Subject: Battery machine for wrapping pallets

Hello,

We build packaging machines, mostly from welded and folded sheet metal, and sell them through dealers to warehouses and small factories. Many of these customers have loads too heavy or too unsteady for a turntable. For them we need a self-propelled pallet wrapping robot: it drives round a standing pallet, finds its own way without marks on the floor, and winds stretch film up and down the load. We plan 600 a year.

Loads start at 0.7 m square and reach 2.1 m high with the pallet. The film is 500 mm wide on a 76 mm core, up to 250 mm across and 20 kg a roll. Its pull should be adjustable from 15 to 150 N, and the machine must not tip at full pull and full height. Any part that leans on the load must stand 200 N there.

We will list it with 24 V, 600 W of drives and a top speed of 65 m/min. One charge should cover 70 pallets at two minutes' running each. It recharges overnight from 230 V through an ordinary IEC C13 lead. One person must be able to walk it from pallet to pallet.

It works indoors on level concrete, in dust, with people about. It must stop before it presses hard on anyone it meets, in turns as well as straight ahead, and must not crush a foot as the film comes down. The stop functions should reach performance level d of ISO 13849-1.

Upright, it must pass a 3.2 m door. For delivery it must fit a space 3.2 m long and 1.4 m high, ride a 500 kg tail lift with its film, and be lifted on 100 × 40 mm forks.

Our press brake folds up to 3 m, and we have no stamping tools.

Regards

**Design reasoning**

**Finding the way round**

The robot has to follow a load whose outline it doesn't know. One way is distance sensors and a driven steering axis. That needs a motor, an encoder and a reading that survives shiny film and ragged cartons. I choose a sprung steering with a feeler wheel. The spring turns the front wheels toward the load, the feeler pushes them straight along a side, and past a corner the spring turns the machine until the feeler touches again.

The smallest load sets the lock. With a 549 mm wheelbase and 30° of right lock, the rear axle circles at 549/tan 30° = 951 mm. The feeler, 770 mm out and 320 mm in diameter, then passes 431 mm from the centre. A 0.7 m square reaches out 495 mm, so each corner is touched. At 25° the feeler would pass at 592 mm and miss it.

On a straight side I expect about 500 N of spring on a 75 mm arm, so 500 × 75/397 = 94 N on the load. Three anchor holes change that.

The arm is 50.8 × 25.4 × 2.5 mm tube. At worst, 200 N acts 645 mm beyond the outer screw: 129 N m, or about 30 MPa against 235 for S235. The wheel's 22.2 mm pin sees about the same, as the load pushes 150 mm below the arm. At left lock the same push puts at most 200 × 770/75 = 2.1 kN on the stop post, about 90 MPa in S355.

The steering post runs in two 6205 bearings 53 mm apart. If the front tyres slide sideways at 0.6 × 900 N, the lower bearing sees 540 × 352/53 = 3.6 kN against 7.8 kN static. Full braking leaves only 405 × 2.6/0.6 = 1.75 kN on the rear tyres and puts 2.2 kN on the front ones. If they slide sideways then, the bearing sees 8.8 kN, so the head needs larger bearings, or more room between them, before release.

**Drive and charge**

Of the 600 W, 400 W go to travel and 200 W to the lift. One 3200 rpm motor drives both rear wheels through a 40:1 transaxle with a differential. It gives 1.19 × 40 × 0.85/2 = 20 N m a wheel, with 43 N m at peak. Rolling takes about 80 N and the film 150 N, so each wheel needs 230 × 0.15/2 = 17 N m. The 300 mm wheels reach 65 m/min at 69 rpm, and the gearing allows 80.

Both drives draw about 600/(24 × 0.8) = 31 A. Seventy pallets at two minutes use 72 Ah. A 75 Ah battery would end the shift flat, so I take two 12 V, 110 Ah blocks. The 12 A charger needs at least six hours to put 72 Ah back.

**Mast, lift and film**

A telescopic mast would be short for transport, but it needs a second guide and a second lift stage. The 3.2 m door allows a fixed mast, and a hinge 714 mm up deals with the van. The mast is two halves of 3 mm sheet, each 2445 mm long, so our brake can fold them. They are bolted to five ties, without welding. The edges of the rear slot are the track for four acetal sliders.

A 20 mm lifting screw with 5 mm lead would need 920 rpm for 4.6 m/min. Over 1.9 m, in simple end bearings, it would whirl at about 540. I use an 08B chain and a 100:1 self-locking worm gearmotor instead. Carriage and roll weigh 490 N, and slider friction adds up to 100 N. The sprocket gives 36 N m/0.0305 m, nearly 1.2 kN. If the chain breaks, a rope arrester catches the carriage.

The film runs round a rubber-covered 76.2 mm roller between two aluminium idlers. A shoe brakes the roller through a 120 mm cast-iron drum. The knob sets 0.5 to 7 N m, so 13 to 184 N of film pull.

**Staying upright**

At the top of the stroke the film's middle is 2152 mm up, and 150 N there asks 323 N m. I put the restoring moment about the rear axle at 495 N m with a 20 kg roll on. Of this, 254 N m comes from a 55 kg steel counterweight in the nose. Without it the machine would tip.

**Stopping**

A scanner would see the load itself as an obstacle at every corner, so I let the nose yield. The bumper slides 260 mm on two hardened rods in ball bushes, and its switches open after 5 mm. I count 39 mm until the spring brake bites; by then the motor has slowed the robot from 1.083 to about 1.055 m/s. After that the rear tyres, at a friction of 0.6, give 2.6 m/s²: 1.055²/(2 × 2.6) = 0.214 m. The sum is 253 mm.

The right flank leads in every turn round a load and carries a safety edge. A hanging plate under the carriage rises 15 mm when it meets a foot, and opens its own switch. All of these, with the stop button, go to a safety controller that stops both drives, drops the brake and opens the contactor.

**Making it**

- **Chassis, steering and carriage:** mainly laser-cut S235, 5 to 13 mm thick, welded and mostly powder coated. Flat plates suit 600 a year without stamping tools. The film rollers' bearing seats and the hinge holes are reamed after welding.
- **Round parts:** turned, mostly from bar. Their running faces stay unpainted.
- **Hood, panel housing, mast cap and brake cover:** 3 mm vacuum-formed ABS, which asks for draft and generous corners. The hood is too large for an injection mould at this volume.
- **Bumper facing:** 4 mm EPDM pressed in a mould, as the lowered tiller presses on its lip.
- **Bought:** transaxle, gearmotor, wheels, chain, bearings, batteries, controllers, switches and sensors.

**Cables, assembly and service**

The traction motor's leads go down through a grommet on the left of the deck, and the mains lead comes up through one on the right. Cables enter the mast in slack loops, so folding opens no connection. An energy chain in its own trough feeds the carriage, and the button cable runs inside the tiller tube.

The chassis is welded and coated first. Steering, counterweight and bumper follow, then the transaxle from below, with shims picked to fill the gap. The mast is built round its drive and trolley and lowered between its posts. Carriage, batteries, hood, tiller and feeler come last. In service the mast's front cover gives access to chain and sensors, and with the tiller lowered, four screws free the hood.

**Against the brief**

- **Load 0.7 m square, 2.1 m high:** met; the film's upper edge reaches 2402 mm.
- **Film roll:** met for 500 mm, a 76 mm core and 20 kg; at 250 mm across it clears the hood by about 30 mm.
- **Film pull 15 to 150 N:** 13 to 184 N by calculation; to be tested. At the top setting and full speed the brake takes 184 × 1.08 = 200 W, and overheats if it slips without a pause. A temperature switch at the drum must halt the wrap before that; where it can follow the heat of a turning drum has to be worked out, and its setting has to be found by test.
- **No tipping:** 323 against 495 N m by calculation at steady speed. Pulling away at peak torque leaves 573 − 230 = 343 N to speed the machine up. With its mass centred some 0.68 m high, as the braking figures imply, that asks another 233 N m, and the front wheels would lift until the chassis's heels touch the floor. The traction controller must limit the start, to a value still to be worked out and tested.
- **200 N where it leans on the load:** met, with the stresses above. Very light stacks may still shift under the feeler, even on the loosest spring hole. The lightest load that stays put has to be found by test, and the buyer asked whether any of his are lighter; those would need a softer spring.
- **24 V, 600 W, 65 m/min:** met, though 65 m/min only on straight runs.
- **70 pallets a charge:** 72 of 110 Ah by calculation; to be tested with the slowed turns, as they lengthen the two minutes.
- **Overnight charging through a C13 lead:** met for the lead, with a C14 inlet in the rear plate. The six hours leave out the slower end of the charge, so the full time has to be measured.
- **Walking it by hand:** to be tested; the lowered tiller ends 0.85 m up and 0.29 m ahead of the bumper. The operator has to hold some 55 N against the steering spring. The longer nose will take up part of the 0.29 m, so the tiller must grow with it, and the room to walk must be tried.
- **Stopping straight ahead:** 253 of 260 mm. Seven millimetres is thin, and a dusty floor could use them up; to be tested. The slide must become longer, by what a braking test on dusty concrete shows, and the nose grows with it.
- **Stopping in turns:** missed at full speed. Edge and slide yield 88 mm together, while I estimate that the flank sweeps 150 to 210 mm at full lock. That is enough only up to about 38 m/min, so people must stay out of the space between robot and load, where the feeler has no switch either. The safety controller must monitor speed and steering, with sensors that the machine still lacks, and stop any turn that is too fast; the braking test on dusty concrete must set the limit, as 38 m/min uses nearly all of the 88 mm. The feeler can't announce a corner, so the first lap must stay below the limit throughout; where later laps slow down has to be worked out, and all of them take longer. The feeler's arm and wheel need a soft safety bumper, in front and round the wheel's outer side, which leads in a tight turn. Straight ahead it must yield as far as the nose does; whether it then stays clear of the load has to be tested.
- **Feet under the film:** to be tested. Cut to the outline of the carriage's bottom plate, the guard plate would end 26 mm beyond the spindle and leave 99 mm of a 250 mm roll bare; there only the roll itself could ride up its spindle. So the plate reaches 130 mm from the spindle, 5 mm past that roll's rim, and a foot there opens the switch too. Whether it rises freely when it is touched so far from its pins has to be tested. Its rim passes beside the hood at ankle height, so a strip of EPDM foam stands 10 mm out round it; whether that is soft enough at full speed has to be tested too.
- **Performance level d:** the safety controller is rated for it; the complete circuit is still to be assessed.
- **Dust:** to be tested; the film rollers' bearings and the ball bushes are sealed, but the hood has open vents.
- **3.2 m door:** met at 2812 mm.
- **Delivery space:** met at 2.80 × 1.17 m folded. Folding takes a hoist or two people, and the tiller must be lowered first.
- **500 kg tail lift:** met by my weight sum, about 385 kg plus 20 kg of film. The specification gives 398.5 kg, with a 13.5 kg roll on.
- **Forks:** met; the tubes are 123 × 46.8 mm inside. With the mast upright, the carriage must first be raised about 0.1 m, as it stands in the forks' way.
- **Press brake, no stamping:** met.

The model that follows doesn't yet have six safety changes named above: the stronger bearing arrangement in the steering head, the limit on the start, the longer slide with a tiller to match, the sensors for speed and steering, the feeler's bumper and the temperature switch. All six hold up its release: no robot should go to a customer before they are built in and tested.

design.py (build123d, millimetres) builds the pieces and their assembly, and ends with product, the parts list, where each made piece names the folder of its shop programs. Its other words: bodies: what moves as one, the first standing still; joins: how the copies of a body hold; joints: a tree, each at 0 in the pose drawn; stops: copies that meet at the end of a range; couples: gears, screws, belts and cables; followers: pushed along until they touch; rolls: how it runs on the floor; springs: their two ends; cables: drawn only; order: each copy with the way it comes from, and how far; show: about six seconds of the product at work; along: threaded on before the wire is fixed; carries: the load of its use; yearly: how many are made in a year; spec: the ratings, loads, sizes and flows of such a product; drives: what moves each axis; tools: tool points with their payload. Part 1 of 6:

FILE: design.py
"""Self-propelled pallet wrapping robot with a braked film carriage. The nose points to -x, the load lies at +y."""
import functools
import math

from build123d import *


# ---------------------------------------------------------------- stock and fits
T1, T2, T3, T5, T6, T8, T12, T16 = 1.52, 1.9, 3.04, 4.76, 6.35, 7.94, 12.7, 15.88  # sheet and plate as stocked
CLEAR = {3: 3.4, 4: 4.5, 5: 5.5, 6: 6.6, 8: 9, 10: 11, 12: 13}  # clearance holes, ISO 273 medium, but fine for M12
PLAY = 0.05  # off a shaft that runs or slips in its hole
PRESS, SEAT_FIT, JOURNAL_FIT = 0.03, 0.02, 0.01  # interference of a pressed shaft, and of a bearing in an N7 seat and on its k5 journal
CLINCH_HOLE, POST_NUT_HOLE, GLAND_THREAD = 6.4, 14, 12  # for M5 and M10 clinch nuts, and M12 x 1.5 cable glands
FORMED_WALL, RIM_GAP = 3, 0.3  # thermoformed covers stand on spacers, with their rims just clear
BUTTON_HOLE = 22.5  # IEC 60947-5-1 operators

# ---------------------------------------------------------------- chassis
SKIRT_Z, DECK_Z = 30, 255
FRONT_X, BULKHEAD_X, REAR_X = -365, -170, 200  # bulkhead and rear plate
BODY_HALF = 363
BAY_HALF = BODY_HALF - T5
MEMBER_Y = 275  # inner face of the side members
CASE_HALF = MEMBER_Y - T1  # the transaxle goes in loose, and shims are picked to fill the gap
SHELF_Z = 146  # the bumper slides in under it
HEEL_X, HEEL_Z = 170, 10  # the side members end in heels, which catch the machine if it rears on a slope
NOSE_PLAN = [(FRONT_X + T12, 250), (-475, 250), (-549, 105), (-582, 40)]  # half its plan
WEIGHT_T, WEIGHT_PLAN = 101.6, [(-480, 92), (-559, 92), (-530, 180), (-474, 268), (-378, 268)]  # half its plan; it keeps 900 N on the front wheels, against the film's pull from the top of the mast
WEIGHT_BOLTS, WEIGHT_DOWELS = ([(x, s * y) for s in (-1, 1)] for x, y in ((-450, 135), (-425, 215)))
WEIGHT_DOWEL, WEIGHT_SOCKET = (8, 30), (8.5, 20)  # spring pins in the nose plate take the braking force, and the holes that drop over them: diameter, length
AXLE_X, WHEEL_D, WHEEL_W, WHEEL_Y = 25, 300, 70, 296
AXLE_Z = WHEEL_D / 2
AXLE_BOLTS = [(AXLE_X + dx, AXLE_Z + dz) for dx in (-42, 42) for dz in (-25, 25)]
AXLE_SLOT = 44  # the transaxle comes up this slot
WHEEL_DISC_D, WHEEL_CAP = 284, (44, 3)
TREAD_BLOCKS, TREAD_NOTCH = 24, (6, 9, 22)  # in each shoulder of a drive tyre: depth, width, length
TAB_X, TAB_LENGTH, TAB_PITCH, TAB_SCREW_Y = -205, 200, 160, 370  # the hood's feet
POCKET_Y, POCKET_Z, POCKET, POCKET_WALL, POCKET_CORNER, POCKET_PLAY = 150, 66, (127, 50.8), 2, 4, 0.6  # tubes for 100 x 40 forks
POCKET_X, POCKET_BOLT = FRONT_X + T12 + T6, 45  # the tube's front end; its two bolts lie this far from its middle
INLET_AT, INLET_CUT, INLET_SCREW = (170, 190), (27.5, 32), 20  # y, z on the rear plate
FREEWHEEL_AT = (240, 190)  # the knob that frees the motor's brake
DECK_HOLES, DECK_HOLE_D = [(0, -215), (0, 215)], 40  # cable ways

# ---------------------------------------------------------------- bumper
# It yields 260 mm into the chassis. From 65 m/min, with the carriage up, the robot stops in 253: 5 to open a switch, 11 for the safety unit (10 ms), 23 on the motor
# until the brake bites (22 ms), and 214 at the 2.6 m/s2 that the unloaded rear tyres give at a friction of 0.6.
BUMPER_END_X, BUMPER_CENTRE_X, BUMPER_R, BUMPER_FLARE = -392, -680, 308, 8.5
BUMPER_TOP, BUMPER_WALL, BUMPER_LIP, NOSE_LIP = 140, 4, 48, 52  # of rubber, so that the lowered tiller may press on its lip
BAND_Z, BAND_HEIGHT, BAND_END_X = 45, 70, -394
BUMPER_TRAVEL = 260
BUMPER_NOTCH = [(306, SKIRT_Z), (306, 131), (264, 131), (264, BUMPER_TOP + 4)]  # y, z in the front plate
BULKHEAD_NOTCH_Y, BULKHEAD_GLAND = 294, (235, 125)  # the bumper's ends pass outside this; y, z of the safety edge's gland
EDGE_LENGTH, EDGE_W, EDGE_H, EDGE_RAIL, EDGE_Z = 325, 35, 85, 10, 62  # the flank toward the load leads in every turn, and has a safety edge
EDGE_SCREWS, EDGE_LEAD = (12, 150, 280), 310  # along that flank
BUFFER_H = 20
ROD_D, ROD_Y, ROD_Z, ROD_FRONT_X = 15.875, 258, 79, -695
ROD_REAR_X = REAR_X - T5 - BUFFER_H - BUMPER_TRAVEL  # the stroke ends with the rods on two buffers
BUMPER_BUSH, GUARD_BUSH = (ROD_D, 28.575, 38.1, 50.8, 39.7), (12.7, 22.225, 60.3, 44.45, 33.3)  # flanged linear ball bushes, 5/8 inch and 1/2 inch long: bore, outside, length, flange, bolt circle
BUSH_FLANGE, BUSH_HOLE, BUSH_SINK = 6.35, 29.5, 4.1  # the bushes line up on their rods before their screws are tightened
BUSH_END_X = BULKHEAD_X - BUSH_FLANGE + BUMPER_BUSH[2]
REBOUND_LENGTH, ROD_PIN = 10, 6  # a cross pin in each rod comes forward against a buffer
ROD_PIN_X = BUSH_END_X + REBOUND_LENGTH + ROD_PIN / 2
CAM_RAMP, RAMP_LENGTH = 3.5, 6  # the cone on a rod's end lifts the roller of its switch
SWITCH_STROKE, SWITCH_ROLLER, SWITCH_H, SWITCH_GRIP, SWITCH_SCREWS = 3, 5, 34, 19, [(-10, -35), (10, -35)]  # the switch opens at 2 and bottoms at 5; its screws about its roller
SWITCH_X, SWITCH_Z = ROD_REAR_X + 2, ROD_Z + ROD_D / 2 + SWITCH_ROLLER - SWITCH_STROKE  # centre of the roller

# ---------------------------------------------------------------- steering: sizes about the post, x to the rear
STEER_X, STEER_RIGHT, STEER_LEFT = -524, 30, 45
FORK_HALF, FORK_TOP = 29.5, 200
SEAT_Z = FORK_TOP + T12
FRONT_WHEEL_D, FRONT_WHEEL_W, FRONT_HUB, FRONT_WHEEL_Y = 200, 50, 58, 70
FRONT_AXLE_D, FRONT_JOURNAL = 31.75, 25
HEAD_D, HEAD_SPIGOT, HEAD_TOP, LOWER_BEARING_Z = 66.675, 62, 360, 292
HEAD_BEARING = (25, 52, 15)  # 6205
STOP_R, STOP_ANGLE, STOP_RING_D, STOP_RING_Z, STOP_SPIGOT, STOP_NECK = 75, 10, 26, 255, 16, 19
SPRING_Z, SPRING_D, SPRING_WIRE = 234, 39, 5.5
ANCHORS = [(-392, y) for y in (-280, -300, -320)]  # three spring settings
NOSE_HOLE = (STEER_X + 20, -56)

TILLER_PIVOT, TILLER_STOP_R, TILLER_STOP_ANGLE, TILLER_SWING = (-129, 124), 62, 65, 65
TILLER_STOP = (TILLER_PIVOT[0] - TILLER_STOP_R * math.cos(math.radians(TILLER_STOP_ANGLE)), TILLER_PIVOT[1] + TILLER_STOP_R * math.sin(math.radians(TILLER_STOP_ANGLE)))
TILLER_ANCHOR = (12, 187)  # at the lower stop the two springs still have an arm of 18 mm: 24 N m against 18 of weight
LIP_SLOT_X, LIP_SLOT_W = -146, 9  # at the end of its stroke the bumper's lip runs into this slot in the cheeks and the tiller's foot
TILLER_D, TILLER_WALL, TILLER_X, TILLER_Z = 47.625, 2, -183, 215
TILLER_RISE, TILLER_R, TILLER_BEND, TILLER_REACH = 257, 460, 60, 250
TILLER_BOLTS_Z, TILLER_SLEEVE = (235, 275, 315), (9.7, 12.7)  # the bolts pass through sleeves
FOOT_HALF, FOOT_WEB_Z, FOOT_TOP = 35, 166, 330
FOOT_WEB_X = TILLER_X - TILLER_D / 2 - T5
GRIP_D, GRIP_WALL, GRIP_AT, GRIP_SUNK = 22.225, 1.5, 8, 18
GRIP_PATH = [(52, 50, 130), (70, 130, 65)]  # straight, then bend angle and radius
(GRIP_ROOT, GRIP_ANGLE, GRIP_WIDE_R), (GRIP_FLANK, _, GRIP_END_R) = GRIP_PATH
GRIP_SPAN = GRIP_WIDE_R + GRIP_END_R - (GRIP_WIDE_R - GRIP_END_R) * math.cos(math.radians(GRIP_ANGLE)) + GRIP_FLANK * math.sin(math.radians(GRIP_ANGLE))
GRIP_BACK = GRIP_ROOT + (GRIP_WIDE_R - GRIP_END_R) * math.sin(math.radians(GRIP_ANGLE)) + GRIP_FLANK * math.cos(math.radians(GRIP_ANGLE))
TILLER_CAP_H, TILLER_SPIGOT, TILLER_BUTTON_Y, TILLER_CABLE_Y = 18, 18, 10, -12

ARM_ANGLE, ARM_W, ARM_H, ARM_WALL, ARM_CORNER = 121, 50.8, 25.4, 2.5, 5
ARM_SPACER, ARM_SLEEVE = 10, 14
ARM_Z = SEAT_Z + ARM_SPACER + ARM_H / 2
ARM_START, ARM_KNEE, ARM_END, ARM_SLOPE, ARM_LIFT, ARM_BEND_R = 32, 335, 865, 13, 62, 100
ARM_BOLTS, ARM_EYE = (55, 90, 125), 22.5
FEELER_R, FEELER_D, FEELER_W, FEELER_Z, FEELER_HUB = 770, 320, 105, 135, 80  # 4.10/3.50-6 tyre; at this reach the hood clears the corners of the load by 60
PIN_D, PIN_TOP, PIN_JOURNAL = 22.225, 443, 20
COLLAR_D, COLLAR_H = 36, 22
STEER_BUFFER_D, STEER_BUFFER_H, STEER_BUFFER_STUD, STEER_BUFFER_Y = 50, 58, 28, 280  # it catches the feeler arm when the tiller is let go
STEER_BUFFER_X = STEER_X + STEER_BUFFER_Y / math.tan(math.radians(ARM_ANGLE - STEER_RIGHT)) + ARM_W / 2 / math.sin(math.radians(ARM_ANGLE - STEER_RIGHT)) + STEER_BUFFER_H
BUFFER_POST_D, STEER_OVERRUN = 38.1, 7  # the stop ring's slot runs on by this angle, so that the buffer can yield

# ---------------------------------------------------------------- mast and lift
MAST_X, MAST_REAR, MAST_HALF, MAST_TOP, MAST_R = 45, 295, 122, 2700, 12
MAST_IN = MAST_HALF - T3
GAP_LEFT, GAP_RIGHT = -88, 52  # the front cover shows between these
TRACK_Y = 55  # edges of the rear slot, on which the sliders run
HINGE_AT, HINGE_D, HINGE_FLANGE, HINGE_PLAY = (82, 714), 20, (25, 2), 0.3  # x, z: the mast folds forward over the hood, to 1.2 m high
MAST_FOLD, FOLD_STOP_R, FOOT_RELIEF = 90, 53, 3  # a screw in each post stops it in a curved slot, and its foot is cut back to swing clear of the deck
FOLD_STOP_AT, LOCK_AT, LOCK_LENGTH = (HINGE_AT[0] + FOLD_STOP_R, HINGE_AT[1]), (266, 300), 20  # two bolts, reached from behind, lock it upright
ISOLATOR_AT, ISOLATOR_HOLE, ISOLATOR_SCREW = (100, 900), 53, 33  # x, z of the main switch on the right wall, clear of carriage and film
POST_Y, POST_X, POST_TOP = MAST_HALF + T1, (60, 162), 738  # the mast goes loose between its posts, and shims are picked to fill the gap
TIES_Z, TIE_H, TIE_STUD_X = (620, 1100, 1580, 2060, 2540), 50, 108
TIE_X = MAST_X + T3 + T1  # their front face, on which the cover lies
MAST_HEAD_Z, HEAD_STUDS = 2670, [(110, 2632), (230, 2632)]
COVER_Y, COVER_GAP, HATCH_TOP = (GAP_LEFT + GAP_RIGHT) / 2, 0.5, 575  # under the hood the front is open, for the cables
COVER_SPACER = 55  # under the mast cap and the brake cover
CAP_SCREWS = [(95, -60), (95, 60), (258, 80)]
BEACON_AT, BEACON_D, BEACON_H = (243, -58), 64, 84
CHAIN_PITCH, CHAIN_LINKS, TEETH = 12.7, 366, 15  # 08B-1, ISO 606
PITCH_R = CHAIN_PITCH / 2 / math.sin(math.pi / TEETH)
DRIVE_X, DRIVE_Z, DRIVE_STUDS = (100, 244), DECK_Z + 2 * T6, [(120, 302), (224, 302)]  # the mast's foot carries the gearmotor, so that the lift folds as one unit
GEARBOX_RISE = 75  # from its foot to its output
CHAIN_X, CHAIN_Y, SPROCKET_Z = 196, -20, DRIVE_Z + GEARBOX_RISE
CHAIN_CENTRES = (CHAIN_LINKS - TEETH) * CHAIN_PITCH / 2
IDLER_Z = SPROCKET_Z + CHAIN_CENTRES
IDLER_HUB, IDLER_SPACER, HANGER_TOP = 24, 12, IDLER_Z + 62  # the hanger can rise 30 mm, which is more than two links take
TENSION_SCREWS = [(CHAIN_X + dx, CHAIN_Y) for dx in (-20, 20)]
GEARMOTOR_BOLTS = [(CHAIN_X + dx, y) for dx in (-78, 36) for y in (-2, 93)]
LIFT_STROKE = 1845
BUFFER_AT = (284, 40)
TROLLEY_Z = DRIVE_Z + BUFFER_H
TROLLEY_TOP = MAST_HEAD_Z - T6 - BUFFER_H - LIFT_STROKE
TROLLEY_HALF, TROLLEY_FRONT = 56, 302
TROLLEY_BACK = TROLLEY_FRONT + T8
SLIDER_H, SLIDER_W, SLIDER_LENGTH, SLIDER_Y, SLIDER_SCREW_Y, SLIDER_PITCH, SLIDER_SLEEVE = 60, 44, 26, 28, 40, 32, 9
SLIDER_X = TROLLEY_FRONT - SLIDER_LENGTH
SLIDER_PLAY, TRACK_PLAY = 0.4, 1.5  # each way: on the flange's faces, and on its edge, whose gauge wanders; the roll's weight keeps the trolley over to one side
SLIDERS_Z = (TROLLEY_Z + SLIDER_H / 2, TROLLEY_TOP - SLIDER_H / 2)
ANCHOR_Z, FLAG_Z, FLAG_TOP, FLAG_Y = 660, 636, 692, (-60, 113)  # the anchor plate is the flag for the limit sensors
LUG_STAND, LUG_HOLE_Y = 8.9, 13.8  # K2 attachment link of the chain
FLAG_X = CHAIN_X + PITCH_R + LUG_STAND
CARRIAGE_BOLTS = [(y, z) for y in (-40, 40) for z in (390, 520)]
SENSOR_GAP, SENSOR_LEG_Y, SENSOR_SCREW_Y, SENSOR_SCREW_PITCH, OVERRUN = 3.5, -49, -85, 20, 10
PULSE_WHEEL_R, PULSE_R, PULSE_GAP, PULSE_SLOTS, PULSE_SLOT = 50, 41, 2, 5, (24, 28)  # a slot's depth and width leave 8 mm free round the sensor's face, twice its range
LIMIT_Y, LIMIT_LEG_X, LIMIT_WEB_Y = -50, 208, -69
SENSORS_Z = (SPROCKET_Z + PULSE_R, FLAG_Z + OVERRUN, FLAG_TOP + LIFT_STROKE - OVERRUN)  # pulse wheel, lower limit, upper limit
SHIELD_X, SHIELD_Y, SHIELD_FOOT_Y, SHIELD_SCREW_Y, SHIELD_GAP = 249, 96, 76, 84, 2.7  # they close the rear slot in front of the trolley
SHIELD_LENGTH, SHIELDS_Z, SHIELD_SCREWS, SHIELD_TONGUES = 1192, (269, 1463), (100, 600, 1140), (328, 100)
ARRESTER_AT, ARRESTER_D, ARRESTER_W, ROPE_AT = (178, 27), 110, 40, (FLAG_X - 5, 12)  # it catches the carriage, close beside the chain anchor, if the chain breaks
TROUGH_STEP_X, TROUGH_END_X, TROUGH_Y, TROUGH_ENDS = 154, 216, 93, (595, 1680)  # the energy chain hangs between this wall and the mast's
LOOP_Y, LOOP_Z, LOOP_END, LOOP_AXIS = 105, 1650, (15, 16, 36), 9  # its plane, its fixed end, the size of its end brackets, and the height of its cable over their feet

# ---------------------------------------------------------------- film carriage
BED_Z, HEAD_PLATE_Z = 44, 577  # upper face of the bottom plate, lower face of the top plate
HEAD_PLATE_TOP = HEAD_PLATE_Z + T8
UPRIGHT_Y, FLANGE_X = (-100, 70), 353
HEAD_BOLTS, HEAD_DOWELS, DOWEL_D = [(341, -68), (341, 38)], [(341, -88), (341, 58)], 6  # the upright's dowel holes are drilled after welding, in a jig set by the bearing seats
STAY_AT, STAY_D = (478, 0), 15.875  # a turned stay between the idlers sets the height of the roller frame's open side
ROLL_AT, ROLL_Z, ROLL_D, FILM_H, CORE_D = (382, -318), 57, 208, 500, 76  # machine film on a 76 mm (3 inch) core; a roll of 300 clears the hood
SPINDLE_D, SPINDLE_JOURNAL, SPINDLE_SHOULDER, PLUG_H, SPINDLE_ARM_R = 25.4, 20, 420, 60, 24
BRAKE_AT, ROLLER_D, ROLLER_TUBE_D, ROLLER_WALL = (395, 5), 76.2, 63.5, 3
ROLLER_Z, ROLLER_TOP = ROLL_Z - 10, ROLL_Z + FILM_H + 10
IDLERS, IDLER_D = [(468, -112), (470, 50)], 22.225  # they lay the film 146 degrees round the brake roller
ROLLER_BEARING, BEARING_FLANGE, NECK_D = (12, 24, 6), 1.5, 14.5  # F6901
ROLLER_SEAT = ROLLER_BEARING[1] + 0.02  # H7: the outer rings slip in, and the upper ones float
DRUM_D, DRUM_H, DRUM_RIM, DRUM_WEB, DRUM_HUB, DRUM_VENTS = 120, 30, 8, 6, (30, 13), (6, 35, 18)  # a cup, open below; its vents: number, radius, diameter
LINING, LINING_ARC = 6, 90
SHOE_PIVOT, SHOE_SPACER, SHOE_TAIL_X, BRAKE_Y = (467, 85), 18.5, 408, -85
BRAKE_Z = HEAD_PLATE_TOP + SHOE_SPACER + T16 / 2
BRAKE_SPRING_X, BRAKE_SPRING_LENGTH, KNOB_POST_X = 420, 37, 468
KNOB_TURNS = (-4, 4)  # out until the cup meets the post, in until the hub does
KNOB_X = KNOB_POST_X + T12 + 1.5 * KNOB_TURNS[1]
RELEASE_D, RELEASE_THROW, RELEASE_TURN, RELEASE_FLAT, RELEASE_COLLAR = 34, 6.5, 120, 0.6, 17.462
WEAR_GAP = 6.5  # between cam and shoe: the lining may wear by 3 mm
RELEASE_AT = (SHOE_TAIL_X - WEAR_GAP - RELEASE_D / 2 - RELEASE_THROW * math.cos(math.radians(RELEASE_TURN)), BRAKE_Y)
RELEASE_PIN, RELEASE_STOP_R, RELEASE_WASHER = 5, 18, 1  # a cross pin swings between two screw heads, and a disc spring gives friction
LEVER_Z = 655
BRAKE_COVER_AT, BRAKE_COVER_SIZE = (403, 0), (178, 260)
BRAKE_COVER_SCREWS = [(333, -110), (445, -112), (333, 110), (445, 112)]
BOSS_W, BOSS_H, BLANK_HOLE = 56, 4, 25  # the oval boss round the lever, and the hole for its blanking plug
COVER_SLOT, AIR_HOLES = (62, -50, 70, 9.525), (8, 32, 11)  # about the drum. The curved slot: radius, start, arc, width. Air comes in through the top plate: number, radius, diameter
EYE_AT, EYE_Z = (345, 150), 640
GUARD_Z, GUARD_PINS, GUARD_PIN_TOP = 16, [(TROLLEY_BACK + T8 + SWITCH_H / 2, y) for y in (-135, 95)], 121
GUARD_TRAVEL, GUARD_MARGIN = BED_Z - T8 - GUARD_Z - T5, 2  # the guard stands out beyond the bottom plate all round
GUARD_R = 130  # about the spindle, past the rim of a roll of 250
GUARD_PAD, GUARD_PAD_ARC = (10, 3, 12), (130, 268)  # the soft strip on that rim: how far it stands out, its thickness under the plate, its lap there; start and length in degrees
UPRIGHT_CLIPS = [(-88, 230), (-88, 470)]  # y, z

# ---------------------------------------------------------------- control panel: sizes on its face
PANEL_AT, PANEL_W, PANEL_H = (180, 1462), 180, 502
PANEL_DEPTH, PANEL_SLOPE, PANEL_DRAFT, PANEL_EDGE = 50, 6.5, 18, 12
PANEL_SCREWS_Y, SPOT_FACE = (222, -25), 11.113
PANEL_POSTS, POST_D = [(x, y) for y in PANEL_SCREWS_Y for x in (-57, 57)], 12.7
PANEL_WAY, PANEL_WAY_D = (PANEL_AT[0] - 30, PANEL_AT[1] - 40), 40  # x, z of the cable way in the mast
DISPLAY_Y, WINDOW, JOG_Y, JOG_D = 122, (56, 40), 10, 62
BUTTONS, STOP_Y = [(x, -62) for x in (-40, 0, 40)], -113
OVERLAY_T, ADHESIVE = 0.5, 0.2
DISPLAY_BOARD, DISPLAY_BOARD_Y, BOARD_STANDOFF, DISPLAY_HEADER_X = (96, 180), 70, 12, 32
DISPLAY_BOARD_HOLES = [(x, y) for x in (-43, 43) for y in (-60, 80)]
ENCODER_LUG_X, ENCODER_LUG_Y = 0.25, 5.6  # holes for the lugs of an EC11 encoder
DISPLAY_PLUGS = {"link": (-26, -72), "buttons": (24, -80)}  # keyed sockets on the back

# ---------------------------------------------------------------- electrics
BOARD_T = 1.6
BATTERY, BATTERY_X, BATTERY_GAP = (171, 330, 220), -256, 9  # 12 V 110 Ah block
PAD, PAD_T, SIDE_PAD_T, PAD_Z = (120, 90), 16, 35, 205  # foam pads, squeezed by a third, wedge the blocks in their bay
BATTERY_Z = SHELF_Z + T6
POWER_BOARD, POWER_BOARD_AT = (120, 100), (-88, 35)
POWER_BOARD_HOLES = [(x, y) for x in (-54, 54) for y in (-44, 44)]
POWER_PLUGS = {"traction": (-32, -43), "lift": (-8, -43), "safety": (26, -43), "panel": (53, -26), "mast": (53, -4), "carriage": (53, 22),
               "charger": (20, 43), "tiller": (-53, 24), "logic": (-53, -20)}  # keyed sockets
BOX_LENGTH, BOX_HALF, BOX_H, BOX_SCREW_Y = 136, 57, 68, 69
CHARGER_AT, CHARGER_SCREWS = (-95, 195), [(x, y) for x in (-52, 52) for y in (-55, 55)]
CONTACTOR_AT, FUSE_AT, FUSE_BLOCK_AT, PLUG_AT, UNIT_PITCH = (-60, -185), (-125, -175), (60, -180), (-90, -250), 60
TRACTION_AT, TRACTION_SIZE, LIFT_UNIT_AT, LIFT_UNIT_SIZE, SAFETY_AT, SAFETY_SIZE = (-85, -92), (120, 80, 40), (148, -184), (80, 64, 34), (148, 180), (80, 46, 70)
EARTH_AT, EARTH_WASHER, EARTH_LUG = (75, 211), 0.6, 0.8

# ---------------------------------------------------------------- frames
ON_BASE = (Align.CENTER, Align.CENTER, Align.MIN)
UNDER = (Align.CENTER, Align.CENTER, Align.MAX)
UP, DOWN, FORE, AFT, LEFT, RIGHT = (0, 0, 1), (0, 0, -1), (-1, 0, 0), (1, 0, 0), (0, -1, 0), (0, 1, 0)
SIDES = (-1, 1)


def aim(at, way=UP):
    """Places a piece with its z along `way`; its x stays the product's x where it can."""
    return Location(Plane(origin=at, x_dir=(0, 1, 0) if abs(way[0]) > 0.99 else Vector(1, 0, 0) - Vector(way).normalized() * Vector(way).normalized().X, z_dir=way))


def across(x):
    """Places a plate that is drawn in (y, z), from x rearward."""
    return Location(Plane.YZ.offset(x))


def along(y):
    """Places a plate that is drawn in (x, z), from y to the left."""
    return Location(Plane.XZ.offset(-y))


def polar(r, degrees):
    return r * math.cos(math.radians(degrees)), r * math.sin(math.radians(degrees))


STEER = Pos(STEER_X, 0, 0) * Rot(0, 0, -STEER_RIGHT)
ARM = STEER * Rot(0, 0, ARM_ANGLE)
TILLER_END = Pos(TILLER_X + TILLER_R - polar(TILLER_R, TILLER_BEND)[0], 0, TILLER_Z + TILLER_RISE + polar(TILLER_R, TILLER_BEND)[1]) * Rot(0, TILLER_BEND, 0)  # z runs up the tiller's straight end
GRIP = STEER * TILLER_END
PANEL = Pos(PANEL_AT[0], -MAST_HALF, PANEL_AT[1]) * Rot(90, 0, 0)
PANEL_FACE = Pos(0, 0, PANEL_DEPTH) * Rot(-PANEL_SLOPE, 0, 0)
FACE = PANEL * PANEL_FACE


# ---------------------------------------------------------------- features that many pieces share
def holes(d, places):
    """Round holes, as a sketch to subtract."""
    with BuildSketch(mode=Mode.PRIVATE) as sketch:
        with Locations(*places):
            Circle(d / 2)
    return sketch.sketch


def outline(corners, radius=0):
    """A polygon, with its corners rounded."""
    with BuildSketch(mode=Mode.PRIVATE) as sketch:
        with BuildLine():
            FilletPolyline(*corners, radius=radius, close=True) if radius else Polyline(*corners, close=True)
        make_face()
    return sketch.sketch if sketch.sketch.faces()[0].normal_at().Z > 0 else Sketch([-sketch.sketch.faces()[0]])


def folded(middle, t, radius):
    """The section of a bent sheet: `middle` lists the corners of its middle line, `radius` is inside."""
    with BuildSketch(mode=Mode.PRIVATE) as sketch:
        with BuildLine():
            FilletPolyline(*middle, radius=radius + t / 2)
        trace(line_width=t)
    return Sketch([f if f.normal_at().Z > 0 else -f for f in sketch.sketch.faces()])


def bores(d, places, way, depth):
    """Drills that start at `places` and run `depth` along `way`, as solids to subtract."""
    return [Solid.make_cylinder(d / 2, depth, Plane(origin=p, z_dir=way)) for p in places]


def steps(sections, edge=0.5):
    """The outside of a turned piece as (diameter, z) points, from sections (diameter, from, to), with its outer corners chamfered."""
    points = []
    for k, (d, z0, z1) in enumerate(sections):
        before = sections[k - 1][0] if k else 0
        after = sections[k + 1][0] if k + 1 < len(sections) else 0
        points += [(d - 2 * edge, z0), (d, z0 + edge)] if d - before > 3 * edge else [(d, z0)]
        points += [(d, z1 - edge), (d - 2 * edge, z1)] if d - after > 3 * edge else [(d, z1)]
    return points


def blind(d, depth, z, way):
    """A drilled and tapped hole in the end face at z, as (diameter, z) points; way: -1 if it goes down."""
    core = d - PITCH[d]
    drilled = depth + 3 * PITCH[d]
    points = [(d, z), (d, z + way * depth), (core, z + way * depth), (core, z + way * drilled), (0, z + way * (drilled + 0.3 * core))]
    return points[::way]


def turned(outside, inside=()):
    """Revolves the section between two rising lists of (diameter, z) points about z."""
    inside = list(inside)
    if not inside or inside[0][1] > outside[0][1]:
        inside.insert(0, (0, outside[0][1]))
    if inside[-1][1] < outside[-1][1]:
        inside.append((0, outside[-1][1]))
    with BuildPart() as piece:
        with BuildSketch(Plane.XZ):
            add(outline([(d / 2, z) for d, z in [*outside, *inside[::-1]]]))
        revolve(axis=Axis.Z)
    return piece.part


def through(d, z0, z1, edge=0.5):
    """A bore with a lead-in at both ends, as (diameter, z) points."""
    return [(d + 2 * edge, z0), (d, z0 + edge), (d, z1 - edge), (d + 2 * edge, z1)]


# ---------------------------------------------------------------- standard parts
PITCH = {3: 0.5, 4: 0.7, 5: 0.8, 6: 1, 8: 1.25, 10: 1.5, 12: 1.75, 16: 2}
CAP_HEAD = {3: (5.5, 2.5), 4: (7, 3), 5: (8.5, 4), 6: (10, 5), 8: (13, 6), 10: (16, 8)}  # ISO 4762: head, key
BUTTON_HEAD = {3: (5.7, 1.65, 2), 4: (7.6, 2.2, 2.5), 5: (9.5, 2.75, 3), 6: (10.5, 3.3, 4), 8: (14, 4.4, 5), 10: (17.5, 5.5, 6)}  # ISO 7380: head, height, key
HEXAGON = {4: (7, 2.8, 3.2, 5), 6: (10, 4, 5.2, 7), 8: (13, 5.3, 6.8, 9.2), 10: (16, 6.4, 8.4, 11.4), 12: (18, 7.5, 10.8, 14.4), 16: (24, 10, 14.8, 19.6), 18: (24, None, 4, None)}  # flats; height of head, nut, lock nut


def hexagon(flats):
    with BuildSketch(mode=Mode.PRIVATE) as sketch:
        RegularPolygon(flats / 2, 6, major_radius=False)
    return sketch.sketch


def make_cap_screw(d, length):
    head, key = CAP_HEAD[d]
    with BuildPart() as screw:
        Cylinder(head / 2, d, align=ON_BASE)
        Cylinder(d / 2, length, align=UNDER)
        with BuildSketch(Plane.XY.offset(d)):
            add(hexagon(key))
        extrude(amount=-0.55 * d, mode=Mode.SUBTRACT)
    return screw.part


def make_button_screw(d, length):
    head, height, key = BUTTON_HEAD[d]
    with BuildPart() as screw:
        add(turned([(d, -length), (d, 0), (head, 0), (head, 0.15 * height), (0.9 * head, 0.45 * height), (1.25 * key, height)]))
        with BuildSketch(Plane.XY.offset(height)):
            add(hexagon(key))
        extrude(amount=-0.6 * height, mode=Mode.SUBTRACT)
    return screw.part


def make_countersunk_screw(d, length):
    with BuildPart() as screw:
        add(turned([(d, -length), (d, -0.62 * d), (2.24 * d, 0)]))
        with BuildSketch():
            add(hexagon(BUTTON_HEAD[d][2]))
        extrude(amount=-0.4 * d, mode=Mode.SUBTRACT)
    return screw.part


def make_hex_bolt(d, length):
    with BuildPart() as bolt:
        with BuildSketch():
            add(hexagon(HEXAGON[d][0]))
        extrude(amount=HEXAGON[d][1])
        Cylinder(d / 2, length, align=UNDER)
    return bolt.part


def make_set_screw(d, length):
    with BuildPart() as screw:
        Cylinder(d / 2, length, align=UNDER)
        with BuildSketch():
            add(hexagon(d / 2))
        extrude(amount=-d / 2, mode=Mode.SUBTRACT)
    return screw.part


def make_threaded_rod(d, length):
    with BuildPart() as rod:
        Cylinder(d / 2, length, align=UNDER)
    return rod.part


def make_shoulder_screw(length):  # ISO 7379: 12 mm shoulder, M10
    with BuildPart() as screw:
        add(turned([(10, -length - 16), (10, -length - 3), (7.9, -length - 3), (7.9, -length), (12 - PLAY, -length), (12 - PLAY, 0), (18, 0), (18, 8)]))
        with BuildSketch(Plane.XY.offset(8)):
            add(hexagon(6))
        extrude(amount=-5, mode=Mode.SUBTRACT)
    return screw.part


def make_nut(d, height=None, insert=False):
    flats, _, plain, locking = HEXAGON[d]
    with BuildPart() as nut:
        with BuildSketch():
            add(hexagon(flats))
        extrude(amount=height or plain)
        if insert:
            Cylinder(0.47 * flats, locking, align=ON_BASE)
        Hole(d / 2)
    return nut.part


def make_ring(bore, outside, length):
    """Washers, spacers, pins, studs, and compression springs at their fitted length."""
    with BuildPart() as ring:
        Cylinder(outside / 2, length, align=ON_BASE)
        if bore:
            Hole(bore / 2)
    return ring.part


def make_tension_spring(wire, outside, length):
    """Its coils as a tube, between two eyes; length runs over the middle of the eyes' wire."""
    r = (outside - wire) / 2
    with BuildPart() as spring:
        with Locations((0, 0, length / 2)):
            Cylinder(outside / 2, length - 4 * r)
        Hole(outside / 2 - wire)
        with Locations((r, 0, length / 2)):
            Cylinder(0.4 * wire, length - 2 * r)  # the ends of the wire, from the coils to the eyes
        with Locations((0, 0, r), (0, 0, length - r)):
            Torus(r, wire / 2, rotation=(90, 0, 0))
        Box(2 * outside, 2 * outside, length, align=ON_BASE, mode=Mode.INTERSECT)
    return spring.part


def make_clinch_nut():  # M5
    return turned([(CLINCH_HOLE, -0.9), (CLINCH_HOLE, 0), (8.7, 0), (8.7, 2)], [(5, -0.9), (5, 2)])


def make_post_nut():  # M10 clinch nut; its serrated shank bites into the sheet
    shank = POST_NUT_HOLE + 0.08
    return turned([(shank, -2.2), (shank, 0), (17.4, 0), (17.4, 7.5)], [(10, -2.2), (10, 7.5)])


def bolt_circle(bush, at=(0, 0)):
    return shifted([polar(bush[4] / 2, angle) for angle in range(45, 360, 90)], at)


def make_bush(size):
    """A flanged linear ball bush, with the flange's end on z = 0; its balls are drawn as a plain bore"""
    bore, outside, length, flange, _ = size
    with BuildPart() as bush:
        add(turned(steps([(flange, 0, BUSH_FLANGE), (outside, BUSH_FLANGE, length)]), through(bore + 0.04, 0, length)))
        add(bores(CLEAR[4], bolt_circle(size), UP, BUSH_FLANGE), mode=Mode.SUBTRACT)
        add(bores(7.5, bolt_circle(size), UP, BUSH_SINK), mode=Mode.SUBTRACT)
    return bush.part


def ball_row(land, race, half, z0, z1):
    middle = (z0 + z1) / 2
    return [(land, z0), (land, middle - half), (race, middle - half), (race, middle + half), (land, middle + half), (land, z1)]


def make_roller_bearing_outer():
    bore, outside, width = ROLLER_BEARING
    return turned([(outside, BEARING_FLANGE - width), (outside, 0), (outside + 2.5, 0), (outside + 2.5, BEARING_FLANGE)], ball_row(16, 20.4, 1.7, BEARING_FLANGE - width, BEARING_FLANGE))


def make_roller_bearing_inner():  # with its balls drawn as a rib
    bore, _, width = ROLLER_BEARING
    return turned(ball_row(15.6, 20, 1.6, 0, width), [(bore, 0), (bore, width)])


def make_buffer():
    return turned([(6, -6), (6, 0), (20, 0), (20, BUFFER_H - 2), (16, BUFFER_H)])


SENSOR_LENGTH = 56


def make_sensor(d=12):
    """A threaded barrel that looks along +z from the origin."""
    return turned([(8, -SENSOR_LENGTH), (8, 6 - SENSOR_LENGTH), (d, 6 - SENSOR_LENGTH), (d, 0)])


def make_grommet(hole, t):
    rim, waist = hole + 4, hole + 0.4
    return turned([(rim, -2), (rim, 0), (waist, 0), (waist, t), (rim, t), (hole - 1, t + 2)], [(0.8 * hole, -2), (0.8 * hole, t + 2)])


def make_gland():
    with BuildPart() as gland:
        add(turned([(GLAND_THREAD, -8), (GLAND_THREAD, 5.5), (16.7, 5.5), (16.7, 17), (12, 22)]))
        with BuildSketch():
            add(hexagon(15))
        extrude(amount=3.5)
        Cylinder(2.6, 50, mode=Mode.SUBTRACT)
    return gland.part


CLIP_T = 2.2  # over both legs


def clip_axis(d):
    """Where a P-clip holds its cable: how far beside the screw, and how far off the face."""
    return d / 2 + 10, d / 2 + 2.8


def make_cable_clip(d):  # band and rubber liner are one solid
    reach, r = clip_axis(d)
    with BuildPart() as clip:
        with BuildSketch(Plane.XZ):
            with Locations((-reach, 0)):
                Rectangle(reach + 7.5, CLIP_T, align=(Align.MIN, Align.MIN))
            add(holes(2 * r, [(-reach, r)]))
            add(holes(d + 0.2, [(-reach, r)]), mode=Mode.SUBTRACT)
        extrude(amount=7.5, both=True)
        Hole(3.2)
    return clip.part


# ---------------------------------------------------------------- chassis: laser-cut plates, MIG welded in a jig
RODS_AT = [(s * ROD_Y, ROD_Z) for s in SIDES]
POCKET_BOLTS = [(s * POCKET_Y + k * POCKET_BOLT, POCKET_Z) for s in SIDES for k in SIDES]


def bush_seats():
    """What the bumper's bushes take out of the front plate and the bulkhead."""
    with BuildSketch(mode=Mode.PRIVATE) as seats:
        add(holes(BUSH_HOLE, RODS_AT))
        add(holes(4, [screw for rod in RODS_AT for screw in bolt_circle(BUMPER_BUSH, rod)]))
    return seats.sketch


def pocket_windows():
    """The fork tubes bear in these, ahead of the centre of mass and behind it."""
    with BuildSketch(mode=Mode.PRIVATE) as windows:
        with Locations(*[(s * POCKET_Y, POCKET_Z) for s in SIDES]):
            RectangleRounded(*[size + 2 * POCKET_PLAY for size in POCKET], POCKET_CORNER)
    return windows.sketch


def make_front_plate():
    right = [*BUMPER_NOTCH, (BAY_HALF, BUMPER_NOTCH[-1][1]), (BAY_HALF, DECK_Z)]
    with BuildPart() as plate:
        with BuildSketch():
            add(outline([*right, *[(-y, z) for y, z in right[::-1]]]))
            add(bush_seats(), mode=Mode.SUBTRACT)
            add(holes(CLEAR[10], POCKET_BOLTS), mode=Mode.SUBTRACT)
        extrude(amount=T12)
    return plate.part


def make_side_wall(foot=SKIRT_Z):
    with BuildPart() as wall:
        with BuildSketch():
            add(outline([(FRONT_X, foot), (AXLE_X - 108, foot), (AXLE_X - 108, AXLE_Z), (AXLE_X - 122, AXLE_Z), (AXLE_X - 122, DECK_Z), (FRONT_X, DECK_Z)]))
            add(holes(WHEEL_D + 12, [(AXLE_X, AXLE_Z)]), mode=Mode.SUBTRACT)
        extrude(amount=T5)
    return wall.part


def make_right_side_wall():  # the safety edge slides in under it
    return make_side_wall(EDGE_Z + EDGE_W / 2 + 6)


def make_bulkhead():
    right = [(BULKHEAD_NOTCH_Y, SKIRT_Z), (BULKHEAD_NOTCH_Y, BUMPER_NOTCH[-1][1]), (BAY_HALF, BUMPER_NOTCH[-1][1]), (BAY_HALF, DECK_Z)]
    with BuildPart() as plate:
        with BuildSketch():
            add(outline([*right, *[(-y, z) for y, z in right[::-1]]]))
            add(holes(GLAND_THREAD, [BULKHEAD_GLAND]), mode=Mode.SUBTRACT)
            add(bush_seats(), mode=Mode.SUBTRACT)
            add(pocket_windows(), mode=Mode.SUBTRACT)
        extrude(amount=T6)
    return plate.part


def make_battery_shelf():
    with BuildPart() as shelf:
        with BuildSketch():
            add(outline([(FRONT_X + T12, -BAY_HALF), (BULKHEAD_X, -BAY_HALF), (BULKHEAD_X, BAY_HALF), (FRONT_X + T12, BAY_HALF)]))
            add(holes(8, [(BATTERY_X, 0)]), mode=Mode.SUBTRACT)
        extrude(amount=T6)
    return shelf.part


SWITCH_HOLES = [(SWITCH_X + x, SWITCH_Z - y) for x, y in SWITCH_SCREWS]


def make_side_member():
    with BuildPart() as member:
        with BuildSketch():
            add(outline([(BULKHEAD_X + T6, SKIRT_Z), (HEEL_X - 50, SKIRT_Z), (HEEL_X, HEEL_Z), (REAR_X, HEEL_Z), (REAR_X, DECK_Z - T8), (BULKHEAD_X + T6, DECK_Z - T8)]))
            SlotCenterPoint((AXLE_X, 0), (AXLE_X, AXLE_Z), AXLE_SLOT, mode=Mode.SUBTRACT)
            add(holes(CLEAR[10], AXLE_BOLTS), mode=Mode.SUBTRACT)
            add(holes(4, SWITCH_HOLES), mode=Mode.SUBTRACT)
        extrude(amount=T6)
    return member.part


def make_axle_shim():  # it slides up astride the shaft
    with BuildPart() as shim:
        with BuildSketch():
            with Locations((AXLE_X, AXLE_Z - 6)):
                RectangleRounded(110, 88, 8)
            SlotCenterPoint((AXLE_X, DECK_Z), (AXLE_X, AXLE_Z), AXLE_SLOT, mode=Mode.SUBTRACT)
            add(holes(CLEAR[12], AXLE_BOLTS), mode=Mode.SUBTRACT)
        extrude(amount=T1)
    return shim.part


def make_rear_plate():
    with BuildPart() as plate:
        with BuildSketch():
            add(outline([(-MEMBER_Y, SKIRT_Z), (MEMBER_Y, SKIRT_Z), (MEMBER_Y, DECK_Z - T8), (-MEMBER_Y, DECK_Z - T8)]))
            add(pocket_windows(), mode=Mode.SUBTRACT)
            for d, places in ((6, RODS_AT), (12.5, [FREEWHEEL_AT])):
                add(holes(d, places), mode=Mode.SUBTRACT)
            with Locations(INLET_AT):
                RectangleRounded(*INLET_CUT, 2, mode=Mode.SUBTRACT)  # IEC 60320 C14 inlet with fuse drawer
                with GridLocations(2 * INLET_SCREW, 0, 2, 1):
                    Circle(1.5, mode=Mode.SUBTRACT)
        extrude(amount=T5)
    return plate.part


def make_fork_tube():  # it slides in under the transaxle
    with BuildPart() as tube:
        with BuildSketch():
            RectangleRounded(*POCKET, POCKET_CORNER)
            RectangleRounded(*[size - 2 * POCKET_WALL for size in POCKET], POCKET_CORNER - POCKET_WALL, mode=Mode.SUBTRACT)
        extrude(amount=REAR_X - POCKET_X)
    return tube.part


def make_fork_tube_end():
    with BuildPart() as end:
        with BuildSketch():
            RectangleRounded(*[size - POCKET_WALL for size in POCKET], POCKET_CORNER - POCKET_WALL / 2)
            add(holes(10, [(s * POCKET_BOLT, 0) for s in SIDES]), mode=Mode.SUBTRACT)
        extrude(amount=T6)
    return end.part


def unit_screws(at):
    return [(at[0], at[1] + s * UNIT_PITCH / 2) for s in SIDES]


def shifted(points, by):
    return [(x + by[0], y + by[1]) for x, y in points]


def end_screws(size, at=(0, 0)):
    return shifted([(s * (size[0] / 2 + 7), 0) for s in SIDES], at)


BOX_SCREWS = shifted([(0, s * BOX_SCREW_Y) for s in SIDES], POWER_BOARD_AT)
UNIT_SCREWS = [*unit_screws(CONTACTOR_AT), *unit_screws(FUSE_AT), *unit_screws(FUSE_BLOCK_AT), *shifted(CHARGER_SCREWS, CHARGER_AT), *BOX_SCREWS,
               *end_screws(TRACTION_SIZE, TRACTION_AT), *end_screws(LIFT_UNIT_SIZE, LIFT_UNIT_AT), *end_screws(SAFETY_SIZE, SAFETY_AT)]
PLUG_SCREWS = shifted([(0, s * 9.5) for s in SIDES], PLUG_AT)


def make_deck():
    half = MEMBER_Y + T6
    with BuildPart() as deck:
        with BuildSketch():
            add(outline([(BULKHEAD_X + T6, -half), (REAR_X, -half), (MAST_REAR, -MAST_HALF - 15), (MAST_REAR, MAST_HALF + 15), (REAR_X, half), (BULKHEAD_X + T6, half)]))
            for d, places in ((DECK_HOLE_D, DECK_HOLES), (5, [*UNIT_SCREWS, EARTH_AT]), (3, [*shifted(POWER_BOARD_HOLES, POWER_BOARD_AT), *PLUG_SCREWS])):
                add(holes(d, places), mode=Mode.SUBTRACT)
        extrude(amount=T8)
    return deck.part


def stop_slot(centre, r, start, swing, d, spare):
    """A curved slot whose ends stop a pin of diameter d, and whose flanks stay `spare` clear of it."""
    inset = math.degrees(spare / r)
    with BuildSketch(mode=Mode.PRIVATE) as slot:
        SlotArc(CenterArc(centre, r, start + inset, swing - 2 * inset), d + 2 * spare)
    return slot.sketch


def make_nose_plate():
    with BuildPart() as plate:
        with BuildSketch():
            add(outline([*NOSE_PLAN, *[(x, -y) for x, y in NOSE_PLAN[::-1]]]))
            fillet([v for v in vertices() if v.X < FRONT_X], 30)
            add(stop_slot((STEER_X, 0), STOP_R, STOP_ANGLE - STEER_RIGHT - STEER_OVERRUN, STEER_OVERRUN + STEER_RIGHT + STEER_LEFT, STOP_RING_D, 1), mode=Mode.SUBTRACT)
            for d, places in ((HEAD_SPIGOT + 0.4, [(STEER_X, 0)]), (GLAND_THREAD, [NOSE_HOLE]), (10, WEIGHT_BOLTS), (WEIGHT_DOWEL[0], WEIGHT_DOWELS)):
                add(holes(d, places), mode=Mode.SUBTRACT)
        extrude(amount=T12)
    return plate.part


def make_counterweight(drilled=True):
    with BuildPart() as weight:
        with BuildSketch():
            add(outline([*WEIGHT_PLAN, *[(x, -y) for x, y in WEIGHT_PLAN[::-1]]], 15))
            add(holes(CLEAR[12], WEIGHT_BOLTS), mode=Mode.SUBTRACT)
        extrude(amount=WEIGHT_T)
        if drilled:
            d, depth = WEIGHT_SOCKET
            with Locations(*WEIGHT_DOWELS):
                add(turned([(d, 0), (d, depth), (0.01, depth + 0.3 * d)]), mode=Mode.SUBTRACT)
    return weight.part


def make_steering_head():
    seat, width = HEAD_BEARING[1] - SEAT_FIT, HEAD_BEARING[2]
    shoulder = LOWER_BEARING_Z + width - DECK_Z
    top = HEAD_TOP - DECK_Z
    return turned(steps([(HEAD_SPIGOT, 0, T12), (HEAD_D, T12, top)]),
                  [(seat + 2, 0), (seat + 1, 0.5), (seat + 1, shoulder - width - 1), (seat, shoulder - width), (seat, shoulder), (46, shoulder), (46, top - width), (seat, top - width), (seat, top - 0.5), (seat + 1, top)])


def make_spring_lug():
    (x, first), (_, last) = ANCHORS[0], ANCHORS[-1]
    with BuildPart() as lug:
        with BuildSketch():
            add(outline([(FRONT_X, first + 30), (x - 16, first + 16), (x - 16, last - 16), (FRONT_X, last - 30)]))
            add(holes(10, ANCHORS), mode=Mode.SUBTRACT)
        extrude(amount=T12)
    return lug.part


def make_buffer_post():
    length = FRONT_X - STEER_BUFFER_X
    return turned(steps([(BUFFER_POST_D, 0, length)]), blind(10, STEER_BUFFER_STUD + 2, length, -1))


def make_steering_buffer():
    r, plate = STEER_BUFFER_D / 2, 3
    with BuildPart() as buffer:
        add(turned([(10, -STEER_BUFFER_STUD), (10, 0), (STEER_BUFFER_D, 0), (STEER_BUFFER_D, plate)]))
        with BuildSketch(Plane.XZ):
            with BuildLine():
                Bezier((r, plate), (r / 2, STEER_BUFFER_H), (0, STEER_BUFFER_H))
                Polyline((0, STEER_BUFFER_H), (0, plate), (r, plate))
            make_face()
        revolve(axis=Axis.Z)
    return buffer.part


def make_hood_tab():
    with BuildPart() as tab:
        with BuildSketch():
            with Locations((0, -1)):
                RectangleRounded(TAB_LENGTH, 26, 3)
            add(holes(CLEAR[5], [(s * TAB_PITCH / 2, 0) for s in SIDES]), mode=Mode.SUBTRACT)
        extrude(amount=T5)
    return tab.part


def post_plate(t, hinge, stop):
    """hinge, stop: the diameters of the holes for the hinge's bush and the stop screw."""
    (front, rear), heel = POST_X, LOCK_AT[0] + 22
    with BuildPart() as plate:
        with BuildSketch() as plan:
            add(outline([(front, DECK_Z), (heel, DECK_Z), (heel, 330), (rear, 560), (rear, POST_TOP), (front, POST_TOP)]))
            fillet(plan.vertices().group_by(Axis.Y)[-1], 8)
            for d, place in ((hinge, HINGE_AT), (stop, FOLD_STOP_AT), (CLEAR[10], LOCK_AT)):
                add(holes(d, [place]), mode=Mode.SUBTRACT)
        extrude(amount=t)
    return plate.part


def make_mast_post():  # welded on its outer side only, as the mast lies against the other
    return post_plate(T8, HINGE_D, 10)


def make_mast_shim():
    return post_plate(T1, HINGE_D + 1, CLEAR[10])


HINGE_LENGTH = T1 + T8 + HINGE_PLAY

def make_hinge_bush():
    """Its screw clamps it to the mast's wall, and it turns in the post."""
    flange, t = HINGE_FLANGE
    return turned(steps([(HINGE_D - PLAY, 0, HINGE_LENGTH), (flange, HINGE_LENGTH, HINGE_LENGTH + t)], 0.3), [(10.5, 0), (10.5, HINGE_LENGTH + t)])


# ---------------------------------------------------------------- traction: bought transaxle and wheels; z of the shafts and wheels points outward
MOTOR_X, MOTOR_D = -92, 102  # from the axle
BRAKE_SWITCH_Y, BRAKE_SWITCH_Z = 55, 170  # above the motor's axis and along it
SHAFT_D, SHAFT_END, KEY_LENGTH = 25, WHEEL_Y + WHEEL_W - 1, 50


def make_transaxle_case():
    with BuildPart() as case:
        with BuildSketch(Plane.XZ.offset(20)):
            Circle(85)
            with Locations((MOTOR_X, 0)):
                Circle(56)
            make_hull()
        extrude(amount=-90)
        Cylinder(26, 2 * CASE_HALF, rotation=(90, 0, 0))
        for s in SIDES:
            with BuildSketch(Plane.XZ.offset(s * CASE_HALF)):
                RectangleRounded(110, 76, 12)
                add(holes(10, shifted(AXLE_BOLTS, (-AXLE_X, -AXLE_Z))), mode=Mode.SUBTRACT)
            extrude(amount=-s * 16)
        add(bores(SHAFT_D + 0.1, [(0, -CASE_HALF, 0), (0, CASE_HALF - 180, 0)], RIGHT, 180), mode=Mode.SUBTRACT)
    return case.part


def make_traction_motor():  # with its spring-applied brake and release lever
    with BuildPart() as motor:
        add(turned(steps([(MOTOR_D + 6, 0, 14), (MOTOR_D, 14, 160), (MOTOR_D + 4, 160, 180), (87, 180, 218)], 1.5)))
        with Locations((0, 62, 205)):
            Box(12, 50, 5)
        with Locations((0, BRAKE_SWITCH_Y - 4, BRAKE_SWITCH_Z)):
            Box(30, 8, 20)  # seat of the switch
    return motor.part


def make_brake_switch():
    """The release lever presses its plunger and opens it; body and plunger are one solid"""
    with BuildPart() as switch:
        Box(30, 16, 20, align=(Align.CENTER, Align.MIN, Align.CENTER))
        add(bores(6, [(0, 8, 10)], UP, 22))
    return switch.part


def make_axle_shaft():
    with BuildPart() as shaft:
        add(turned(steps([(SHAFT_D, CASE_HALF - 178, CASE_HALF + 1), (36, CASE_HALF + 1, WHEEL_Y), (SHAFT_D - PLAY, WHEEL_Y, SHAFT_END)]), blind(10, 26, SHAFT_END, -1)))
        with Locations((SHAFT_D / 2, 0, WHEEL_Y + WHEEL_W / 2 - 5)):
            Box(8, 8, KEY_LENGTH, mode=Mode.SUBTRACT)  # DIN 6885 keyway
    return shaft.part


def make_key(height, width, length):  # DIN 6885
    with BuildPart() as key:
        Box(height, width, length)
    return key.part


def make_drive_wheel_centre():
    with BuildPart() as wheel:
        add(turned([(60, 0), (60, 28), (216, 28), (216, 0), (236, 0), (236, WHEEL_W), (216, WHEEL_W), (216, 40), (60, 40), (60, WHEEL_W)], through(SHAFT_D, 0, WHEEL_W)))
        with Locations((SHAFT_D / 2, 0, 0)):
            Box(6.6, 8, WHEEL_W, align=ON_BASE, mode=Mode.SUBTRACT)
    return wheel.part


def make_tyre(inside, outside, width, edge):
    with BuildPart() as tyre:
        Cylinder(outside / 2, width, align=ON_BASE)
        fillet(tyre.edges().filter_by(GeomType.CIRCLE), edge)
        Hole(inside / 2)
    return tyre.part


def make_drive_tyre():
    depth, width, length = TREAD_NOTCH
    with BuildPart() as tyre:
        add(make_tyre(236, WHEEL_D, WHEEL_W, 6))
        with Locations((0, 0, 0), (0, 0, WHEEL_W)):
            with PolarLocations(WHEEL_D / 2, TREAD_BLOCKS, 180 / TREAD_BLOCKS):
                Box(2 * depth, width, 2 * length, mode=Mode.SUBTRACT)
    return tyre.part


def make_wheel_disc():
    with BuildPart() as disc:
        with BuildSketch():
            Circle(WHEEL_DISC_D / 2)
            Circle(CLEAR[10] / 2, mode=Mode.SUBTRACT)
        extrude(amount=T3)
    return disc.part


# ---------------------------------------------------------------- bumper: origin at the centre of its nose
BUMPER_BACK = BUMPER_END_X - BUMPER_CENTRE_X
BAND_R = BUMPER_R - BUMPER_WALL  # outside
FLANK = Rot(0, 0, BUMPER_FLARE) * aim((0, BUMPER_R, EDGE_Z), RIGHT)  # x runs aft along the right flank, z out of it


def bumper_half(r, x):
    """Half the width at x of the bumper's line of nose radius r."""
    return r / math.cos(math.radians(BUMPER_FLARE)) + x * math.tan(math.radians(BUMPER_FLARE))


def bumper_plan(r, back):
    x, y = polar(r, 90 + BUMPER_FLARE)
    with BuildSketch(mode=Mode.PRIVATE) as plan:
        with BuildLine():
            ThreePointArc((x, y), (-r, 0), (x, -y))
            Polyline((x, -y), (back, -bumper_half(r, back)), (back, bumper_half(r, back)), (x, y))
        make_face()
    return plan.sketch


def bumper_body(inset=0):
    """The bumper's facing as a solid, `inset` inside its skin."""
    with BuildPart() as body:
        with BuildSketch(Plane.XY.offset(SKIRT_Z)):
            add(bumper_plan(BUMPER_R - inset, BUMPER_BACK + 30))
        extrude(amount=BUMPER_TOP - SKIRT_Z - inset)
        fillet(body.edges().group_by(Axis.Z)[-1], 9 - inset)
        split(bisect_by=Plane.YZ.offset(BUMPER_BACK), keep=Keep.BOTTOM)
    return body.part


def bumper_hollow():
    """What the mould's core leaves free: the inside of the skirt, and the opening within the lip."""
    shift = NOSE_LIP - BUMPER_LIP
    with BuildPart() as hollow:
        add(bumper_body(BUMPER_WALL))
        with BuildSketch(Plane.XY.offset(SKIRT_Z)):
            with Locations((shift, 0)):
                add(bumper_plan(BUMPER_R - BUMPER_LIP, BUMPER_BACK - shift))
        extrude(amount=BUMPER_TOP - SKIRT_Z)
    return hollow.part


def edge_holes(lead):
    """Through facing and band, for the safety edge's screws and its lead: (diameter, place) on the flank."""
    return [(d, (FLANK * Pos(x, 0, 0)).position) for d, x in [*[(CLEAR[5], x) for x in EDGE_SCREWS], (lead, EDGE_LEAD)]]


FLANK_IN = -Plane(FLANK).z_dir


def make_bumper_facing():
    with BuildPart() as facing:
        add(bumper_body())
        add(bumper_hollow(), mode=Mode.SUBTRACT)
        for d, place in edge_holes(CLEAR[5]):
            add(bores(d, [place], FLANK_IN, BUMPER_WALL), mode=Mode.SUBTRACT)
    return facing.part


def make_edge_rail():  # its channel and slot nuts are drawn as a tapped bar
    with BuildPart() as rail:
        Box(EDGE_LENGTH, EDGE_W, EDGE_RAIL, align=(Align.MIN, Align.CENTER, Align.MIN))
        add(bores(5, [(x, 0, 0) for x in EDGE_SCREWS], UP, EDGE_RAIL), mode=Mode.SUBTRACT)
    return rail.part


def make_safety_edge():
    """A hollow rubber profile with a contact strip in its crown; its chambers are not drawn"""
    with BuildPart() as edge:
        with BuildSketch(Plane.YZ) as section:
            with Locations((0, EDGE_RAIL)):
                Rectangle(EDGE_W, EDGE_H - EDGE_RAIL, align=(Align.CENTER, Align.MIN))
            fillet(section.vertices().group_by(Axis.Y)[-1], EDGE_W / 2 - 2)
        extrude(amount=EDGE_LENGTH)
        split(bisect_by=Plane(origin=(0, 0, 2 * EDGE_RAIL), z_dir=(1, 0, -1)))  # a mitred end cap
    return edge.part


def make_bumper_band():
    r, back = BAND_R - T3 / 2, BAND_END_X - BUMPER_CENTRE_X - T3 / 2 * math.sin(math.radians(BUMPER_FLARE))
    x, y = polar(r, 90 + BUMPER_FLARE)
    with BuildPart() as band:
        with BuildSketch(Plane.XY.offset(BAND_Z)):
            with BuildLine():
                ThreePointArc((x, y), (-r, 0), (x, -y))
                for s in SIDES:
                    Line((x, s * y), (back, s * bumper_half(r, back)))
            trace(line_width=T3)
        extrude(amount=BAND_HEIGHT, dir=UP)
        for d, place in edge_holes(CLEAR[8]):
            add(bores(d, [place], FLANK_IN, BUMPER_WALL + 2 * T3), mode=Mode.SUBTRACT)
    return band.part


def make_bumper_lug():  # its foot lies on the band
    x, foot = ROD_FRONT_X - BUMPER_CENTRE_X - T6 / 2, BAND_R - T3 - T6 / 2
    with BuildPart() as lug:
        with BuildSketch():
            add(folded([(x, ROD_Y - 18), (x, bumper_half(foot, x)), (x + 45, bumper_half(foot, x + 45))], T6, 8))
        extrude(amount=BAND_HEIGHT / 2 - 6, both=True)
        add(bores(CLEAR[8], [(x - T6, ROD_Y, 0)], AFT, 2 * T6), mode=Mode.SUBTRACT)
    return lug.part


def cam_rod(d, length, thread, pin, pin_at):
    """A hardened shaft with a tapped hole in its foot, a cone on its end that works a switch, and a hole for its stop pin."""
    with BuildPart() as rod:
        add(turned([(d - 1, 0), (d, 0.5), (d, length - RAMP_LENGTH), (d - 2 * CAM_RAMP, length)], blind(thread, 2 * thread + 2, 0, 1)))
        add(bores(pin, [(-d, 0, pin_at)], AFT, 2 * d), mode=Mode.SUBTRACT)
    return rod.part
